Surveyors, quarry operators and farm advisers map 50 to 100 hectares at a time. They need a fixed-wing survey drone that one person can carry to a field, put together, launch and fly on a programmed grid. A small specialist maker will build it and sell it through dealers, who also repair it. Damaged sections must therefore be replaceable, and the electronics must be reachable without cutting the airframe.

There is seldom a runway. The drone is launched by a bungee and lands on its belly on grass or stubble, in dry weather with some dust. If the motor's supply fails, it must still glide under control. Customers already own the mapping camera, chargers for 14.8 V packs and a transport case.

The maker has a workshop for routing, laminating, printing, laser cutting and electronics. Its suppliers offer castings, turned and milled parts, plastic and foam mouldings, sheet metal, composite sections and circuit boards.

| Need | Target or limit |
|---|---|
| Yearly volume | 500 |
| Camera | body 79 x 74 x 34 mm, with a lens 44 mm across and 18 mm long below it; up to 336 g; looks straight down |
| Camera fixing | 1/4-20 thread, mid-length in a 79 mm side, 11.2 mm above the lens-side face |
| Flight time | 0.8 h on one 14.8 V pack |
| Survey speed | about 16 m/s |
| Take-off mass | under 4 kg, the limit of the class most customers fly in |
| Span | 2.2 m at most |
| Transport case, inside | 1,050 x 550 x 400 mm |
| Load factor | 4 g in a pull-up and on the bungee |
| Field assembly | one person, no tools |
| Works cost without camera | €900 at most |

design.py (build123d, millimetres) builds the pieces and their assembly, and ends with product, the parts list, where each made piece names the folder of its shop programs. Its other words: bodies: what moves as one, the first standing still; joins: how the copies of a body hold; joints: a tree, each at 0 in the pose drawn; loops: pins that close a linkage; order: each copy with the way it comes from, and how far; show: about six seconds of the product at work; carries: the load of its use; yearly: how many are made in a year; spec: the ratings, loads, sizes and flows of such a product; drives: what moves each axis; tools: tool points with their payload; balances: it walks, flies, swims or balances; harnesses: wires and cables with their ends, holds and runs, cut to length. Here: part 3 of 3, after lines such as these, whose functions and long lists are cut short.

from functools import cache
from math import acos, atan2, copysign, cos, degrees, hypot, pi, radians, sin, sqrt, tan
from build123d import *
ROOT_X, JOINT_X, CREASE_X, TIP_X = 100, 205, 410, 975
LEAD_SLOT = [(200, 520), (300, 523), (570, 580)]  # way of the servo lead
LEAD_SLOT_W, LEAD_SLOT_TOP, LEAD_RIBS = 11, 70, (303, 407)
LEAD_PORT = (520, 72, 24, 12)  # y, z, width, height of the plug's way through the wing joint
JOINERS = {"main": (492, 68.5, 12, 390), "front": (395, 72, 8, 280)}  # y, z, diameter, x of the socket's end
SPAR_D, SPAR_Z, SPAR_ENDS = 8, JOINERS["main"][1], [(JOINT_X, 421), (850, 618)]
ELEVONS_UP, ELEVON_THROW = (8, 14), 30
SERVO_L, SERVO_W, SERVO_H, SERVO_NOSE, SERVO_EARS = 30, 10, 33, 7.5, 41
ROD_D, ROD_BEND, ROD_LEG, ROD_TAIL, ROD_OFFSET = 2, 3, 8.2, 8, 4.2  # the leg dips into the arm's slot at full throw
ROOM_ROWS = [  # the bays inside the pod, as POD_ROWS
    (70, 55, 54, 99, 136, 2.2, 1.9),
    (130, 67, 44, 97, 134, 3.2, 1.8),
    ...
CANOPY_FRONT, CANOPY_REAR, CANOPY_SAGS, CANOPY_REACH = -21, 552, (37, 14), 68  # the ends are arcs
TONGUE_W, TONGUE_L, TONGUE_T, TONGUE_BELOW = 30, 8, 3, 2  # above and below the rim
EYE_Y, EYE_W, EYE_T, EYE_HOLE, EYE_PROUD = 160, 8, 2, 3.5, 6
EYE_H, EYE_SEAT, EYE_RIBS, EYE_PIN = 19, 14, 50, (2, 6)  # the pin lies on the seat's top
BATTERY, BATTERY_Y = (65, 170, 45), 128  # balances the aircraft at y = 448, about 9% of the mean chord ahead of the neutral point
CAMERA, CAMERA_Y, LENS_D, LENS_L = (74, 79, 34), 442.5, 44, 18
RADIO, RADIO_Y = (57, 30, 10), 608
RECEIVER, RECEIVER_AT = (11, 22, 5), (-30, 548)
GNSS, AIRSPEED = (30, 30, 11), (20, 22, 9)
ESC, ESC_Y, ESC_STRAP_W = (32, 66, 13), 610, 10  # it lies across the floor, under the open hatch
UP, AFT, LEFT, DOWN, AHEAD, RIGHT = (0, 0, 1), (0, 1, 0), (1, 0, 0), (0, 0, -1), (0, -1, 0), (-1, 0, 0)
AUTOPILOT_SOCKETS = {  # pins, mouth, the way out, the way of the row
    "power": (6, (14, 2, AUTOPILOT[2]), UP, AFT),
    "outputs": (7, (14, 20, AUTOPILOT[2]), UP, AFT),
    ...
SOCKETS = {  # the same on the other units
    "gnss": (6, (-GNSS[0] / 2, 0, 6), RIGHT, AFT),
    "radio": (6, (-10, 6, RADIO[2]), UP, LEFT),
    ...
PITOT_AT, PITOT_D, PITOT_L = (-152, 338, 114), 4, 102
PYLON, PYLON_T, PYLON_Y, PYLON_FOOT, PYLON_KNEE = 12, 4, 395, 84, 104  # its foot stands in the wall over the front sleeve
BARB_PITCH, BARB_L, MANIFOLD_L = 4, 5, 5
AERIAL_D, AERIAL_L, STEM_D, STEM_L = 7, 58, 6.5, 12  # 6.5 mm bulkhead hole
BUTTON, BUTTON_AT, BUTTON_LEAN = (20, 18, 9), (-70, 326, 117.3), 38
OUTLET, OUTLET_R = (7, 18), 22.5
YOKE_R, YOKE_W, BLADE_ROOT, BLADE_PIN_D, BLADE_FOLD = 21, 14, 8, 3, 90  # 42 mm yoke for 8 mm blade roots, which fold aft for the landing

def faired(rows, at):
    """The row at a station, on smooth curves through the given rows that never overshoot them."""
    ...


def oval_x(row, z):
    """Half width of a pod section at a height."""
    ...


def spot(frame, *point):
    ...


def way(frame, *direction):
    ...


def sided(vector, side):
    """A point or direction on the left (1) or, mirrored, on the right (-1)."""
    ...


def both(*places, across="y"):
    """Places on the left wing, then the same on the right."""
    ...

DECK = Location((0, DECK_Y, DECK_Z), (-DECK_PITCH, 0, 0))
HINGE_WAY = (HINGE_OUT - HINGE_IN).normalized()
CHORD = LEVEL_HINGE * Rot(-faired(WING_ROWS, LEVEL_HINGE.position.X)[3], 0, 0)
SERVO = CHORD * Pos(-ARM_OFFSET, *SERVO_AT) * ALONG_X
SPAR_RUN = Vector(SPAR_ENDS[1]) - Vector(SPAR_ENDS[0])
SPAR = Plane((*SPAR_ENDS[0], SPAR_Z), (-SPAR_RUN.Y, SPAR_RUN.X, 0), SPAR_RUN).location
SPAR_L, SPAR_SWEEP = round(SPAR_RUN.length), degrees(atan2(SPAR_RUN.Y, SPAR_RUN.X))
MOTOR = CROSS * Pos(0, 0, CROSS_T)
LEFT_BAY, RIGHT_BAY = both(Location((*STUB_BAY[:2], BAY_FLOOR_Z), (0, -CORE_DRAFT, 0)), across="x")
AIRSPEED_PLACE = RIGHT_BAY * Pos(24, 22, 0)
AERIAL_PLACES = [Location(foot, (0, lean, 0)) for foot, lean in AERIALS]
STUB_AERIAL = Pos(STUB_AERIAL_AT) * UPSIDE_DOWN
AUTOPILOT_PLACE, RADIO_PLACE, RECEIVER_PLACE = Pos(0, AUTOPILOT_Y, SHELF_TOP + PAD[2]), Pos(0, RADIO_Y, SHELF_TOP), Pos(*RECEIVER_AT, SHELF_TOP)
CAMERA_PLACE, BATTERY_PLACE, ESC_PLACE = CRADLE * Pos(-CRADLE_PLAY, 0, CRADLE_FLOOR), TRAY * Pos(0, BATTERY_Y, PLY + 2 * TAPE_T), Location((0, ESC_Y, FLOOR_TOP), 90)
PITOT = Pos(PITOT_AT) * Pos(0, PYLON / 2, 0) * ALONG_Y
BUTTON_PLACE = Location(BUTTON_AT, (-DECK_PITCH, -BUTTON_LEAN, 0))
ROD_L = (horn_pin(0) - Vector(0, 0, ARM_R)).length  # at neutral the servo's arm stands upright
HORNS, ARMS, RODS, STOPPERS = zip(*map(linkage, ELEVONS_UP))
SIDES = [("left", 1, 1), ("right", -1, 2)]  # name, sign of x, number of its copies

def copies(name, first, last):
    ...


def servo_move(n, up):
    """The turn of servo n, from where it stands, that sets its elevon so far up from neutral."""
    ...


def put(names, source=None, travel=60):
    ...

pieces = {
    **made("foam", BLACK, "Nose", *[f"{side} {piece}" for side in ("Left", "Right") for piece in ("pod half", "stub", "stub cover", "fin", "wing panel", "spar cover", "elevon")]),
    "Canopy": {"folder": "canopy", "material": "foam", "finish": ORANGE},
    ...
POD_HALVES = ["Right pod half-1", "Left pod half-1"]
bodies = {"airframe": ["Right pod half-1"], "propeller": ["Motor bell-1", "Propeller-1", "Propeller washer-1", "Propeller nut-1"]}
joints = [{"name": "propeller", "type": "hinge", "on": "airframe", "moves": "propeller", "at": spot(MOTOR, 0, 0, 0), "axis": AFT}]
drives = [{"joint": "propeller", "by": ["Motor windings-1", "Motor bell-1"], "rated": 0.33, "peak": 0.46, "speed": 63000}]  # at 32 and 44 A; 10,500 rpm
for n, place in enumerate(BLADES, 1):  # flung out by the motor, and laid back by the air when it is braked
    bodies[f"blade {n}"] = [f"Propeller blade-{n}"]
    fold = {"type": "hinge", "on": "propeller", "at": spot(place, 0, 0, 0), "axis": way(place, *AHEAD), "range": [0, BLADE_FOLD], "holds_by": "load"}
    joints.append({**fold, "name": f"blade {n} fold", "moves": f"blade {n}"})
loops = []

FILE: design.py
joins = [
    [*POD_HALVES, "glue"],
    *[[name, half, "glue"] for half in POD_HALVES for name in ("Battery tray-1", "Equipment floor-1", "Firewall-1", "Keel-1", "Nose-1", "Main sleeve-1", "Front sleeve-1")],
    *[[name, half, "glue"] for half in POD_HALVES for name in copies("Magnet", 1, 2)],
    ["Safety button-1", POD_HALVES[0], "glue"],
    *[[name, "Canopy-1", "glue"] for name in copies("Magnet", 3, 4)],
    *[[f"Magnet-{k}", f"Magnet-{k + 2}", "magnet"] for k in (1, 2)],
    *[[name, "Firewall-1", "press"] for name in copies("Tee nut", 1, 4)],  # tee nuts hold by prongs, which aren't drawn
    *[[name, "Equipment floor-1", "press"] for name in copies("Tee nut", 5, 8)],  # likewise
    *[[name, on, "glue"] for name in copies("Damping pad", 1, 4) for on in ("Avionics shelf-1", "Autopilot-1")],
    *[[name, "Avionics shelf-1", "glue"] for name in ("Telemetry radio-1", "Receiver-1")],  # pads, button and small units stick by peelable tape
    *[[name, "Battery tray-1", "glue"] for name in copies("Hook tape", 1, 2)],
    *[[name, "Battery-1", "glue"] for name in copies("Loop tape", 1, 2)],  # the hooks grip it with about 300 N in shear, but are drawn only touching
    *[[name, on, "tie"] for name in copies("Battery strap", 1, 2) for on in ("Battery tray-1", "Battery-1")],
    *[["Controller strap-1", on, "tie"] for on in ("Equipment floor-1", "Speed controller-1")],
    *[[name, "Left stub-1", "glue"] for name in ("GNSS module-1", "Telemetry aerial-2")],
    *[[name, "Right stub-1", "glue"] for name in ("Airspeed sensor-1", "Receiver aerial-1", "Pitot pylon-1")],
    ["Telemetry aerial-1", "Left pod half-1", "glue"],
    ["Pitot-1", "Pitot pylon-1", "glue"],
    ["Tow eye-1", "Keel-1", "glue"],
    ["Tow eye pin-1", "Tow eye-1", "glue"],
    ["Window ring-1", "Lens window-1", "glue"],
]
stub_steps, wing_steps = [], []

for name, side, n in SIDES:
    half, stub, stub_cover, fin, panel, spar_cover, elevon = (
        f"{name.title()} {piece}-1" for piece in ("pod half", "stub", "stub cover", "fin", "wing panel", "spar cover", "elevon")
    )
    fixed_halves, moving_halves = (copies(f"Hinge {kind} half", 3 * n - 2, 3 * n) for kind in ("fixed", "moving"))
    horn_screws, stub_rib, wing_rib = copies("Tapping screw", 2 * n - 1, 2 * n), f"Root rib-{n}", f"Root rib-{n + 2}"
    ear_screws, cover_screws = copies("Tapping screw", 2 * n + 3, 2 * n + 4), copies("Tapping screw", 4 * n + 5, 4 * n + 8)
    tubes = [f"Main socket-{n}", f"Front socket-{n}", f"Wing spar-{n}", f"Lock tab-{n}"]
    plugs, tie = [f"Main socket plug-{n}", f"Front socket plug-{n}"], f"Spar tie-{n}"
    outboard, inboard, above, below = (sided(way(HORNS[n - 1], *v), side) for v in (LEFT, RIGHT, UP, DOWN))
    under_wing = sided(way(CHORD, *DOWN), side)
    at_arm, at_horn = (sided(spot(RODS[n - 1], -ROD_OFFSET, along, 0), side) for along in (0, ROD_L))
    axis = [side * v for v in outboard]  # a positive turn raises the elevon
    bodies[f"{name} servo arm"] = [f"Servo output-{n}", f"Servo arm-{n}", f"Arm screw-{n}"]
    bodies[f"{name} pushrod"] = [f"{piece}-{n}" for piece in ("Pushrod", "Rod keeper", "Rod stopper", "Set screw", "Stopper nut")]
    bodies[f"{name} elevon"] = [elevon, f"Elevon strip-{n}", f"Horn-{n}", f"Backing plate-{n}", *horn_screws, *moving_halves]
    throw = (-ELEVON_THROW, ELEVON_THROW)
    hinge = {"type": "hinge", "on": "airframe", "axis": axis}
    joints += [
        {**hinge, "name": f"{name} servo", "moves": f"{name} servo arm", "at": sided(SERVO.position, side), "range": [servo_move(n, end) for end in throw]},
        {**hinge, "name": f"{name} pushrod", "on": f"{name} servo arm", "moves": f"{name} pushrod", "at": at_arm},
        {**hinge, "name": f"{name} elevon", "moves": f"{name} elevon", "at": sided(CHORD.position, side), "range": [end - ELEVONS_UP[n - 1] for end in throw]},
    ]
    loops.append({"between": [f"{name} pushrod", f"{name} elevon"], "at": at_horn, "axis": axis})
    drives.append({"joint": f"{name} servo", "by": [f"Servo case-{n}", f"Servo output-{n}"], "rated": 0.17, "peak": 0.5, "speed": 460})
    joins += [
        *[[piece, stub, "glue"] for piece in (half, stub_rib, fin, "Main sleeve-1", "Front sleeve-1")],
        [stub_cover, stub, "glue"],  # peelable tape on its two ledges
        *[[piece, stub_rib, "glue"] for piece in (f"Wing lock-{n}", "Main sleeve-1", "Front sleeve-1")],
        *[[piece, panel, "glue"] for piece in (*tubes, tie, wing_rib, spar_cover, f"Servo frame-{n}", *fixed_halves)],
        *[[piece, tie, "glue"] for piece in (tubes[0], tubes[2])],
        *[[plug, socket, "glue"] for plug, socket in zip(plugs, tubes)],
        *[[piece, on, "glue"] for piece in tubes[:3] for on in (wing_rib, spar_cover)],
        *[[piece, elevon, "glue"] for piece in (f"Elevon strip-{n}", *moving_halves)],
        [f"Lock insert-{n}", f"Wing lock-{n}", "press"],  # knurled and melted in
        [f"Servo arm-{n}", f"Servo output-{n}", "press"],  # a spline under the arm's screw, drawn round
        [f"Rod keeper-{n}", f"Pushrod-{n}", "press"],
    ]
    stub_steps += [
        put(stub, sided(LEFT, side), 150),
        {"group": f"{name} lock", "steps": [put(f"Wing lock-{n}"), put(f"Lock insert-{n}", DOWN), put(stub_rib, sided(LEFT, side))]},
        put(f"@{name} lock", sided(LEFT, side)),
        put(fin, UP, 120),
    ]
    wing_steps += [
        *[{"group": f"{name} {kind} socket", "steps": [put(socket), put(plug, sided(LEFT, side))]} for kind, socket, plug in zip(JOINERS, tubes, plugs)],
        {"group": f"{name} spar", "steps": [put(tie), put(f"@{name} main socket", sided(RIGHT, side), 100), put(tubes[2], sided(way(SPAR, *DOWN), side), SPAR_L)]},
        {
            "group": f"{name} servo",
            "steps": [
                put([f"Servo case-{n}", f"Servo output-{n}"]),
                put(f"Servo cover-{n}", under_wing),
                *[put(piece, outboard) for piece in (ear_screws, f"Servo arm-{n}", f"Arm screw-{n}")],
            ],
        },
        {
            "group": f"{name} elevon",
            "steps": [
                put(elevon),
                put(f"Elevon strip-{n}", below),
                put(f"Horn-{n}", above),
                put(f"Backing plate-{n}", below),
                put(horn_screws, above),
                *[put(list(pair), sided(way(HORNS[n - 1], *AHEAD), side)) for pair in zip(fixed_halves, moving_halves)],
            ],
        },
        {"group": f"{name} rod", "steps": [put(f"Pushrod-{n}"), put(f"Rod stopper-{n}", sided(way(RODS[n - 1], *AFT), side)), put(f"Set screw-{n}", outboard)]},
        {
            "group": f"{name} wing",
            "steps": [
                put(panel),
                *[put(piece, DOWN) for piece in (f"@{name} spar", f"@{name} front socket", tubes[3])],  # glued on the jig that spaces sleeves and lock
                put(wing_rib, sided(RIGHT, side)),
                *[put(piece, under_wing) for piece in (f"Servo frame-{n}", f"@{name} servo", cover_screws)],
                put(spar_cover, DOWN),
                put(f"@{name} elevon", sided(way(CHORD, HINGE_WAY.Y, HINGE_WAY.X, 0), side), 200),  # along the airflow, as its ends run
                {"put": [f"@{name} rod"], "path": [[12 * v for v in outboard], [0, 0, 60]]},
                {"put": [f"Rod keeper-{n}", f"Stopper nut-{n}"], "path": [[10 * v for v in inboard], [0, 0, 60]]},
            ],
        },
        put(f"@{name} wing", sided(LEFT, side), 260),
        put(f"Wing screw-{n}", DOWN, 100),
    ]

order = [  # the metal M3 threads of the motor's mount, the spacers, posts and set screws, and the servo arms' screws get a drop of threadlocker
    {"group": "firewall", "steps": [put("Firewall-1"), put(copies("Tee nut", 1, 4), AHEAD)]},
    {
        "group": "floor",
        "steps": [
            put("Equipment floor-1"),
            put(copies("Tee nut", 5, 8), DOWN),
            put(copies("Spacer", 1, 4), UP),
            put(copies("Pan screw", 1, 4), DOWN),
            put("Speed controller-1", UP),
            {"put": ["Controller strap-1"], "in_place": "tied"},  # threaded on the bench; in service it opens from above and stays in its slots
        ],
    },
    {"group": "keel", "steps": [put("Keel-1"), put("Tow eye-1", DOWN), {"put": ["Tow eye pin-1"], "path": [[0, -EYE_PIN[1], 0], [0, 0, 60]]}]},
    put("Right pod half-1"),
    *[put(name, LEFT, 150) for name in ("Battery tray-1", "@floor", "@firewall", copies("Magnet", 1, 2))],
    put(["Main sleeve-1", "Front sleeve-1"], LEFT, 450),
    put("Left pod half-1", LEFT, 250),  # the sleeves guide it onto the pegs
    put("@keel", DOWN),  # its rim cups the belly, so its tang goes up into the closed seam
    put("Nose-1", AHEAD),
    {"group": "board", "steps": [put("Power board-1")]},  # both XT90 leads are soldered on at the bench
    put("@board", UP, 150),
    put(copies("Post", 1, 4), UP, 150),
    {
        "group": "motor",
        "steps": [
            put(["Motor base-1", "Motor windings-1", "Motor bell-1", *copies("Motor bearing", 1, 2)]),
            put("Motor cross-1", AHEAD),
            put(copies("Cap screw", 1, 4), AHEAD),
        ],
    },
    put("@motor", AFT),
    put(copies("Cross screw", 1, 4), AFT, 120),
    *stub_steps,
    {"put": ["GNSS module-1"], "path": [[-130, 0, 0], [0, 0, 150]]},
    {"put": ["Airspeed sensor-1"], "path": [[110, 0, 0], [0, 0, 150]]},
    put("Pitot pylon-1", UP, 120),
    {"put": ["Pitot-1"], "path": [[0, PITOT_L + 10, 0], [0, 0, 120]]},
    *[put(f"Telemetry aerial-{k}", way(place, *UP), 250) for k, place in enumerate(AERIAL_PLACES, 1)],
    put("Receiver aerial-1", DOWN, 100),
    put("Safety button-1", way(BUTTON_PLACE, *UP), 120),
    put("Avionics shelf-1", UP, 150),
    put(copies("Pan screw", 5, 8), UP, 150),
    put(["Telemetry radio-1", "Receiver-1", *copies("Damping pad", 1, 4)], UP, 150),
    put("Autopilot-1", UP, 150),
    put(["Left stub cover-1", "Right stub cover-1"], UP, 120),
    {"group": "camera", "steps": [put("Camera cradle-1"), put("Lens window-1", UP), put("Window ring-1", UP), put("Camera-1", UP), put("Camera screw-1", RIGHT)]},
    put("@camera", UP, 200),
    put(copies("Cap screw", 5, 8), UP, 200),  # locked by a dry nylon patch, which leaves the cradle's ABS unharmed
    put(["Main joiner-1", "Front joiner-1"], LEFT, 650),
    *wing_steps,
    *[put(name, AFT) for name in (["Propeller-1", *copies("Propeller blade", 1, 2)], "Propeller washer-1", "Propeller nut-1")],
    put(copies("Hook tape", 1, 2), way(DECK, *UP), 180),
    {"group": "battery", "steps": [put("Battery-1"), put(copies("Loop tape", 1, 2), way(DECK, *DOWN))]},
    put("@battery", way(DECK, *UP), 180),
    {"put": copies("Battery strap", 1, 2), "in_place": "tied"},
    {"group": "canopy", "steps": [put("Canopy-1"), put(copies("Magnet", 3, 4), way(DECK, *DOWN))]},
    {"put": ["@canopy"], "turn": {"at": spot(DECK, 0, CANOPY_FRONT, TONGUE_T), "axis": LEFT, "angle": 2}, "path": [way(DECK, 0, TONGUE_L + 3, 0), [0, 0, 120]]},
]


# ---------------------------------------------------------------- wiring
# Rail         Source                                  Volts  Amps         Feeds
# VBAT         battery, XT90 plug, AWG10               14.8   34, 46 peak  shunt R1 and R5
# VSYS         shunt                                   14.8   34, 46 peak  fuses F3 and F1, side by side
# VMOTOR       VSYS through fuse F3                    14.8   32 of 50     speed controller, by AWG10 and an XT90 plug from J2; its phases reach the motor by an MR60 plug
# VAUX         VSYS through fuse F1                    14.8   2 of 3       both converters and F2; it stays live when F3 opens, so the aircraft glides under control
# +5V          converter U2                            5      1 of 3       autopilot at J3; through it GNSS, radio, receiver, airspeed sensor, button
# +5V_SERVO    converter U3                            5      2 of 3       servos at J6 and J7, through plugs at each wing joint and servo
# VCAM         VAUX through fuse F2                    14.8   0.6 of 1     camera at J8, with its trigger and shutter lines
# The autopilot's outputs reach servos, throttle (J5) and camera through J4. The throttle stays off until the safety
# button is pressed, and a radio switch cuts it; pulling the XT90 plug isolates all. The speed controller is the brake.
# On a full pack the propeller would take more than the motor bears: the speed controller limits it to its burst
# current, and after the launch the autopilot throttles back to its continuous current, which it reads at J3.
# The pack has no switch-off of its own, which would take the elevons too: the autopilot reads its voltage and current
# at J3 and comes home in time, and the speed controller stops the motor at low voltage.
def socket_end(copy, place, socket):
    pins, at, out, row = socket
    return {"on": copy, "by": f"JST GH {pins}", "at": spot(place, *at), "out": way(place, *out), "row": way(place, *row), "keyed": "labelled, and cut to reach one socket"}


def autopilot_end(name):
    return socket_end("Autopilot-1", AUTOPILOT_PLACE, AUTOPILOT_SOCKETS[name])


def unit_end(copy, by, place, at, out, **more):
    return {"on": copy, "by": by, "at": spot(place, *at), "out": way(place, *out), **more}


def board_end(reference, **more):
    return {"board": "Power board-1", "ref": reference, **more}


def on_wall(side, y, z, gap):
    """Taped along the inside of the pod."""
    return {"by": "tape", "on": POD_HALVES[side > 0], "at": [side * (oval_x(faired(ROOM_ROWS, y), z) - gap), y, z], "along": AFT}


def in_lead_slot(name, side, x):
    """Glued where the servo lead's slot crosses a rib of the wing."""
    start, end = (Vector(*point, LEAD_SLOT_TOP - 1.6) for point in LEAD_SLOT[1:])
    run = (end - start) / (end.X - start.X)
    return {"by": "glue", "on": f"{name.title()} wing panel-1", "at": sided(start + run * (x - start.X), side), "along": sided(run, side)}


def pin_to_pin(size, *wires):
    return [[net, f"a.{pin}", f"b.{pin}", f"{size} {colour}", amps] for pin, (net, colour, amps) in enumerate(wires, 1)]


def signal_lead(amps, *nets):
    """A lead of the autopilot: 5 V on the first pin, ground on the last."""
    return pin_to_pin("AWG28 silicone", ("+5V", "red", amps), *[(net, colour, 0.01) for net, colour in zip(nets, ("white", "yellow", "green", "blue"))], ("GND", "black", amps))


def harness(name, after, a, b, via, holds=None, cover=None, **conductors):
    run = {"via": ["a", *via, "b"], **({"cover": cover} if cover else {})}
    return {"name": name, "after": after, "ends": {"a": a, "b": b}, "holds": holds or {}, "runs": [run], **conductors}


def power_pair(plus, amps):
    """AWG10 silicone wire bears 51 A without end, which is more than the motor's fuse passes."""
    return pin_to_pin("AWG10 silicone", (plus, "red", amps), ("GND", "black", amps))


CLIMB_AMPS, AUX_AMPS = 32, 2  # the motor's continuous rating (cruise takes 9, and the launch 44 for some seconds), and all else
PHASES = pin_to_pin("AWG14 silicone", *[(f"PHASE_{k}", colour, 0.8 * CLIMB_AMPS) for k, colour in zip("UVW", ("red", "yellow", "black"))])
SUPPLY_PLUG = {"by": "XT90", "at": [15, ESC_Y + 3, 61], "row": AFT, "keyed": "the board's two leads have opposite genders", "after": "@board"}
PHASE_PLUG = {"by": "MR60", "at": [10, 684, 42], "row": LEFT, "after": "@motor"}
XT90_AT, SERVO_PLUG_X, SERVO_PLUG_Z = [-14, 388, 98], 522, 62
COAX = [{"kind": "coax", "d": 1.13, "from": "a", "to": "b"}]
harnesses = [
    harness(
        "Battery lead",
        "@battery",
        unit_end("Battery-1", "lead", BATTERY_PLACE, (24, BATTERY[1] / 2, 30), AFT, row=UP, pitch=5),
        {"by": "XT90", "at": XT90_AT, "out": LEFT, "row": UP, "mates": "Main power.a"},
        [92, [33, 366, 80], [30, 386, 94]],
        wires=power_pair("VBAT", CLIMB_AMPS + AUX_AMPS),
    ),
    harness(
        "Main power",
        "Power board-1",
        {"by": "XT90", "at": XT90_AT, "out": RIGHT, "row": UP, "mates": "Battery lead.b", "after": "@battery"},
        board_end("J1", out=[-1, 0, 0.5]),
        [105, [-56, 382, 84], [-61, 384, 56], "w1", 72, [-62, 450, 48], "w2", 72, [-58, 520, 48]],
        {f"w{k}": {**on_wall(-1, y, 46, 6), "after": "@board"} for k, y in enumerate((415, 486), 1)},
        wires=power_pair("VBAT", CLIMB_AMPS + AUX_AMPS),
    ),
    harness(
        "Controller supply",
        "Power board-1",
        board_end("J2", out=[-0.6, 0.5, 0.7]),
        {**SUPPLY_PLUG, "out": RIGHT, "mates": "Controller lead.a"},
        [60, [-21, 596, 55]],
        wires=power_pair("VMOTOR", CLIMB_AMPS),
    ),
    harness(
        "Controller lead",
        "Speed controller-1",
        {**SUPPLY_PLUG, "out": LEFT, "mates": "Controller supply.b"},
        unit_end("Speed controller-1", "lead", ESC_PLACE, (3, -ESC[1] / 2, 6), AHEAD, row=AFT, pitch=10),
        [56, [53, 613, 47]],
        wires=power_pair("VMOTOR", CLIMB_AMPS),
    ),
    harness(
        "Throttle",
        "@board",
        board_end("J5"),
        unit_end("Speed controller-1", "lead", ESC_PLACE, (-12, -ESC[1] / 2, 9), AHEAD, row=AFT),
        [70, [16, 584, 58], [32, 594, 56], [43, 597, 45]],
        cover="twisted",
        wires=pin_to_pin("AWG26", ("THROTTLE", "white", 0.01), ("GND", "black", 0.01)),
    ),
    harness(  # its slack lets the plug come out through the firewall's bore, where the motor is plugged on before it is screwed down
        "Controller phases",
        "Speed controller-1",
        unit_end("Speed controller-1", "lead", ESC_PLACE, (0, ESC[1] / 2, 7), AFT, row=AFT, pitch=8),
        {**PHASE_PLUG, "out": AHEAD, "mates": "Motor phases.a"},
        [40, "w", 136, [-41, 662, 52], [-22, 668, 62], [-12, 644, 66], [4, 638, 50]],
        {"w": {**on_wall(-1, 632, 44, 5), "after": "@floor"}},
        wires=PHASES,
    ),
    harness(
        "Motor phases",
        "Motor base-1",
        {**PHASE_PLUG, "out": AFT, "mates": "Controller phases.b"},
        unit_end("Motor base-1", "lead", MOTOR * Rot(0, 0, 45), (OUTLET_R, 0, 2.5), DOWN, row=LEFT, pitch=4),
        [40],
        wires=PHASES,
    ),
    harness(
        "Autopilot power",
        "@board",
        board_end("J3"),
        autopilot_end("power"),
        [95, [38, 550, 57], [44, 550, 74], [34, 549, 99], [21, 549, 103]],
        wires=pin_to_pin("AWG26 silicone", *[("+5V", "red", 0.5)] * 2, ("CURRENT", "white", 0.01), ("VOLTAGE", "yellow", 0.01), *[("GND", "black", 0.5)] * 2),
    ),
    harness(
        "Autopilot outputs",
        "@board",
        board_end("J4"),
        autopilot_end("outputs"),
        [95, [38, 567, 57], [44, 567, 74], [34, 567, 99], [21, 567, 103]],
        wires=pin_to_pin(
            "AWG28 silicone",
            *zip(("PWM_LEFT", "PWM_RIGHT", "THROTTLE", "GND", "TRIGGER", "SHUTTER", "GND"), ("orange", "yellow", "white", "black", "green", "blue", "black"), [0.01] * 7),
        ),
    ),
    harness(
        "Camera",
        "@board",
        board_end("J8"),
        {**socket_end("Camera-1", CAMERA_PLACE, SOCKETS["camera"]), "after": "@camera"},
        [100, [18, 506, 54], [40, 494, 50], [54, 470, 53]],
        wires=pin_to_pin("AWG26 silicone", ("VCAM", "red", 0.6), ("TRIGGER", "green", 0.01), ("SHUTTER", "blue", 0.01), ("GND", "black", 0.6)),
    ),
    harness(
        "GNSS",
        "Autopilot-1",
        autopilot_end("gnss"),
        socket_end("GNSS module-1", LEFT_BAY, SOCKETS["gnss"]),
        [60, [22, 512, 101], "s", 111, [52, 462, 74], [85, 443, 71]],
        {"s": {"by": "tape", "on": "Main sleeve-1", "at": [38, JOINERS["main"][0], 77.2], "along": AFT}},
        wires=signal_lead(0.06, "GNSS_TX", "GNSS_RX", "SCL1", "SDA1"),
    ),
    harness(
        "Telemetry",
        "Autopilot-1",
        autopilot_end("radio"),
        socket_end("Telemetry radio-1", RADIO_PLACE, SOCKETS["radio"]),
        [55, [-10, 597, 104]],
        wires=signal_lead(0.4, "RADIO_TX", "RADIO_RX", "CTS", "RTS"),
    ),
    harness(
        "Receiver",
        "Autopilot-1",
        autopilot_end("receiver"),
        socket_end("Receiver-1", RECEIVER_PLACE, SOCKETS["receiver"]),
        [45, [-22, 558, 103]],
        wires=signal_lead(0.1, "RC_TX", "RC_RX"),
    ),
    harness(
        "Airspeed",
        "Autopilot-1",
        autopilot_end("airspeed"),
        socket_end("Airspeed sensor-1", AIRSPEED_PLACE, SOCKETS["airspeed"]),
        [65, [-26, 522, 101], "s", 75, [-58, 470, 72]],
        {"s": {"by": "tape", "on": "Main sleeve-1", "at": [-42, JOINERS["main"][0], 77], "along": AFT}},
        wires=signal_lead(0.01, "SCL2", "SDA2"),
    ),
    harness(
        "Safety button",
        "Autopilot-1",
        autopilot_end("button"),
        unit_end("Safety button-1", "lead", BUTTON_PLACE, (-5, -BUTTON[1] / 2, 4), AHEAD),
        [98, [-18, 502, 101], [-38, 484, 93], [-56, 464, 92], "w1", 95, "w2", 105, [-52, 312, 108], [-62, 298, 113], [-76, 302, 116]],
        {"w1": on_wall(-1, 445, 94, 2.5), "w2": on_wall(-1, 355, 100, 2.5)},
        cover="braid",
        wires=pin_to_pin("AWG28 silicone", ("+3V3", "red", 0.03), ("SAFETY", "white", 0.01), ("SAFETY_LAMP", "yellow", 0.01), ("BUZZER", "blue", 0.02), ("GND", "black", 0.03)),
    ),
    harness(
        "Front aerial",
        "Telemetry radio-1",
        unit_end("Telemetry radio-1", "U.FL", RADIO_PLACE, (23, -8, RADIO[2]), UP, exit=LEFT, keyed="either port serves"),
        unit_end("Telemetry aerial-1", "lead", AERIAL_PLACES[0], (0, 0, -STEM_L), DOWN),
        [100, [44, 590, 83], [55, 555, 84], "w1", 125, "w2", 140, "w3", 85, [50, 212, 110]],
        {"w1": on_wall(1, 520, 88, 1.2), "w2": on_wall(1, 400, 96, 1.2), "w3": on_wall(1, 265, 104, 1.2)},
        cables=COAX,
    ),
    harness(
        "Rear aerial",
        "Telemetry radio-1",
        unit_end("Telemetry radio-1", "U.FL", RADIO_PLACE, (23, 6, RADIO[2]), UP, exit=LEFT, keyed="either port serves"),
        unit_end("Telemetry aerial-2", "lead", AERIAL_PLACES[1], (-STEM_D / 2, 0, 2 - STEM_L), RIGHT),
        [55, [48, 604, 76], "w1", 90, [80, 545, 73]],
        {"w1": on_wall(1, 585, 72, 1)},
        cables=COAX,
    ),
    harness(
        "Receiver aerial",
        "Receiver-1",
        unit_end("Receiver-1", "U.FL", RECEIVER_PLACE, (0, -7, RECEIVER[2]), UP, exit=RIGHT),
        unit_end("Receiver aerial-1", "lead", STUB_AERIAL, (STEM_D / 2, 0, 2 - STEM_L), LEFT),
        [75, [-55, 530, 82], "w1", 100, "w2", 75, [-78, 378, 80]],
        {"w1": on_wall(-1, 492, 84, 1), "w2": on_wall(-1, 398, 86, 1)},
        cables=COAX,
    ),
    *[
        harness(
            f"{pressure} hose",
            "Pitot-1",
            unit_end("Pitot-1", "fitting", PITOT, (k * BARB_PITCH / 2, 0, MANIFOLD_L + BARB_L), UP),
            unit_end("Airspeed sensor-1", "fitting", AIRSPEED_PLACE, (-AIRSPEED[0] / 2 - BARB_L, -k * BARB_PITCH / 2, AIRSPEED[2] / 2 + 1), RIGHT),
            [42, "knee", length, [-156 + 2 * k, 420, 104], [-158 + 2 * k, 448, 93], [-156 + 2 * k, 458 - k, 78]],
            {"knee": {"by": "tape", "on": "Pitot pylon-1", "at": [PITOT_AT[0] + k * BARB_PITCH / 2, PYLON_Y, PYLON_KNEE + 2], "along": [0, 1, -0.2]}},
            cables=[{"kind": "grey silicone hose", "d": 3, "from": "a", "to": "b"}],
        )
        for pressure, k, length in (("Total pressure", 1, 106), ("Static pressure", -1, 111))
    ],
]
for name, side, n in SIDES:
    servo_wires = pin_to_pin("AWG24", (f"PWM_{name.upper()}", "orange", 0.01), ("+5V_SERVO", "red", 1), ("GND", "brown", 1))
    wing_plug = {"by": "JST SM 3", "at": [side * JOINT_X, *LEAD_PORT[:2]], "row": AFT}
    along_slot = in_lead_slot(name, side, SERVO_PLUG_X)
    servo_plug = {"by": "Dupont 3", "at": [*along_slot["at"][:2], SERVO_PLUG_Z], "row": sided(way(CHORD, *AFT), side)}
    # The loops in stub and wing stay free, so that each plug can be drawn out when the wing or the servo comes off
    slack = [sided(point, side) for point in ((40, 522, 60), (62, 516, 68))]
    root_loop = [sided(point, side) for point in ((230, 523, 71), (243, 547, 69), (268, 552, 68), (283, 528, 68))]
    harnesses += [
        harness(
            f"{name.title()} servo extension",
            f"@{name} lock",
            board_end(f"J{5 + n}", keyed="labelled left and right"),
            {**wing_plug, "out": sided(RIGHT, side), "mates": f"{name.title()} wing lead.a", "after": f"@{name} wing"},
            [80, *slack, "w", 160, *[sided(point, side) for point in ((128, 514, 68), (142, 548, 70), (156, 556, 70), (168, 528, 71))]],
            {"w": {"by": "tape", "on": POD_HALVES[side > 0], "at": [side * 88, 514, 64.2], "along": LEFT}},
            cover="twisted",
            wires=servo_wires,
        ),
        harness(
            f"{name.title()} wing lead",
            f"Servo frame-{n}",
            {**wing_plug, "out": sided(LEFT, side), "mates": f"{name.title()} servo extension.b", "after": f"@{name} wing"},
            {**servo_plug, "out": [-v for v in along_slot["along"]], "mates": f"{name.title()} servo.a"},
            [128, *root_loop, "w1", 107, "w2", 170, *[sided(point, side) for point in ((424, 548, 65), (432, 518, 65), (450, 520, 66), (452, 566, 66), (468, 574, 65), (484, 558, 63))]],
            {f"w{k}": in_lead_slot(name, side, x) for k, x in enumerate(LEAD_RIBS, 1)},
            cover="twisted",
            wires=servo_wires,
        ),
        harness(
            f"{name.title()} servo",
            f"@{name} servo",
            {**servo_plug, "out": along_slot["along"], "mates": f"{name.title()} wing lead.b"},
            unit_end(f"Servo case-{n}", "lead", both(SERVO)[n - 1], (-7, 0, -SERVO_H), DOWN),
            [30],
            cover="twisted",
            wires=servo_wires,
        ),
    ]

TAKE_OFF_GRAMS, MOST_GRAMS, PAYLOAD_GRAMS, LOAD_FACTOR = 3050, 3600, 336, 4
LIFT_X, LIFT_SHARE = 530, 0.38  # where the lift of one panel acts, and its share of the whole
STATIC_THRUST = 28


def pulling_up(grams):
    return round(grams * 9.81e-3 * LOAD_FACTOR)


flight_loads = [
    {"on": f"Wing spar-{n}", "newtons": pulling_up(LIFT_SHARE * MOST_GRAMS), "way": UP, "at": sided(spot(SPAR, 0, 0, SPAR_L * (LIFT_X - SPAR_ENDS[0][0]) / SPAR_RUN.X), side)}
    for _, side, n in SIDES
]
flight_loads += [
    {"on": "Motor cross-1", "newtons": STATIC_THRUST, "way": AHEAD, "at": spot(MOTOR, 0, 0, 0)},
    {"on": "Tow eye-1", "newtons": pulling_up(MOST_GRAMS), "way": AHEAD, "at": [0, EYE_Y + EYE_T / 2, (EYE_T + EYE_PROUD) / 2]},  # the bungee's ring in the hook
]

product = {
    "name": "Fixed-wing survey drone",
    "yearly": 500,
    "pieces": pieces,
    "bodies": bodies,
    "joins": joins,
    "joints": joints,
    "loops": loops,
    "drives": drives,
    "tools": [{"on": "Camera cradle-1", "at": spot(CAMERA_PLACE, 0, 0, -LENS_L), "payload_kg": PAYLOAD_GRAMS / 1000}],
    "carries": [{"on": ["Camera cradle-1"], "newtons": pulling_up(PAYLOAD_GRAMS)}, {"on": ["Battery tray-1"], "newtons": pulling_up(pieces["Battery"]["grams"])}],
    "harnesses": harnesses,
    "order": order,
    "balances": True,
    "show": [
        *[
            {"move": {"propeller": 720 * k, "left servo": servo_move(1, left), "right servo": servo_move(2, right)}, "seconds": 0.9, "steady": True}
            for k, (left, right) in enumerate([(0, 0), (25, 25), (25, -25), (-25, 25), (-20, -20), ELEVONS_UP], 1)
        ],
        {"move": {"blade 1 fold": BLADE_FOLD, "blade 2 fold": BLADE_FOLD}, "seconds": 0.9},
    ],
    "spec": {"grams": TAKE_OFF_GRAMS, "size": [2 * TIP_X, None, None], "volts": 14.8, "run_hours": 0.8, "loads": flight_loads},
}
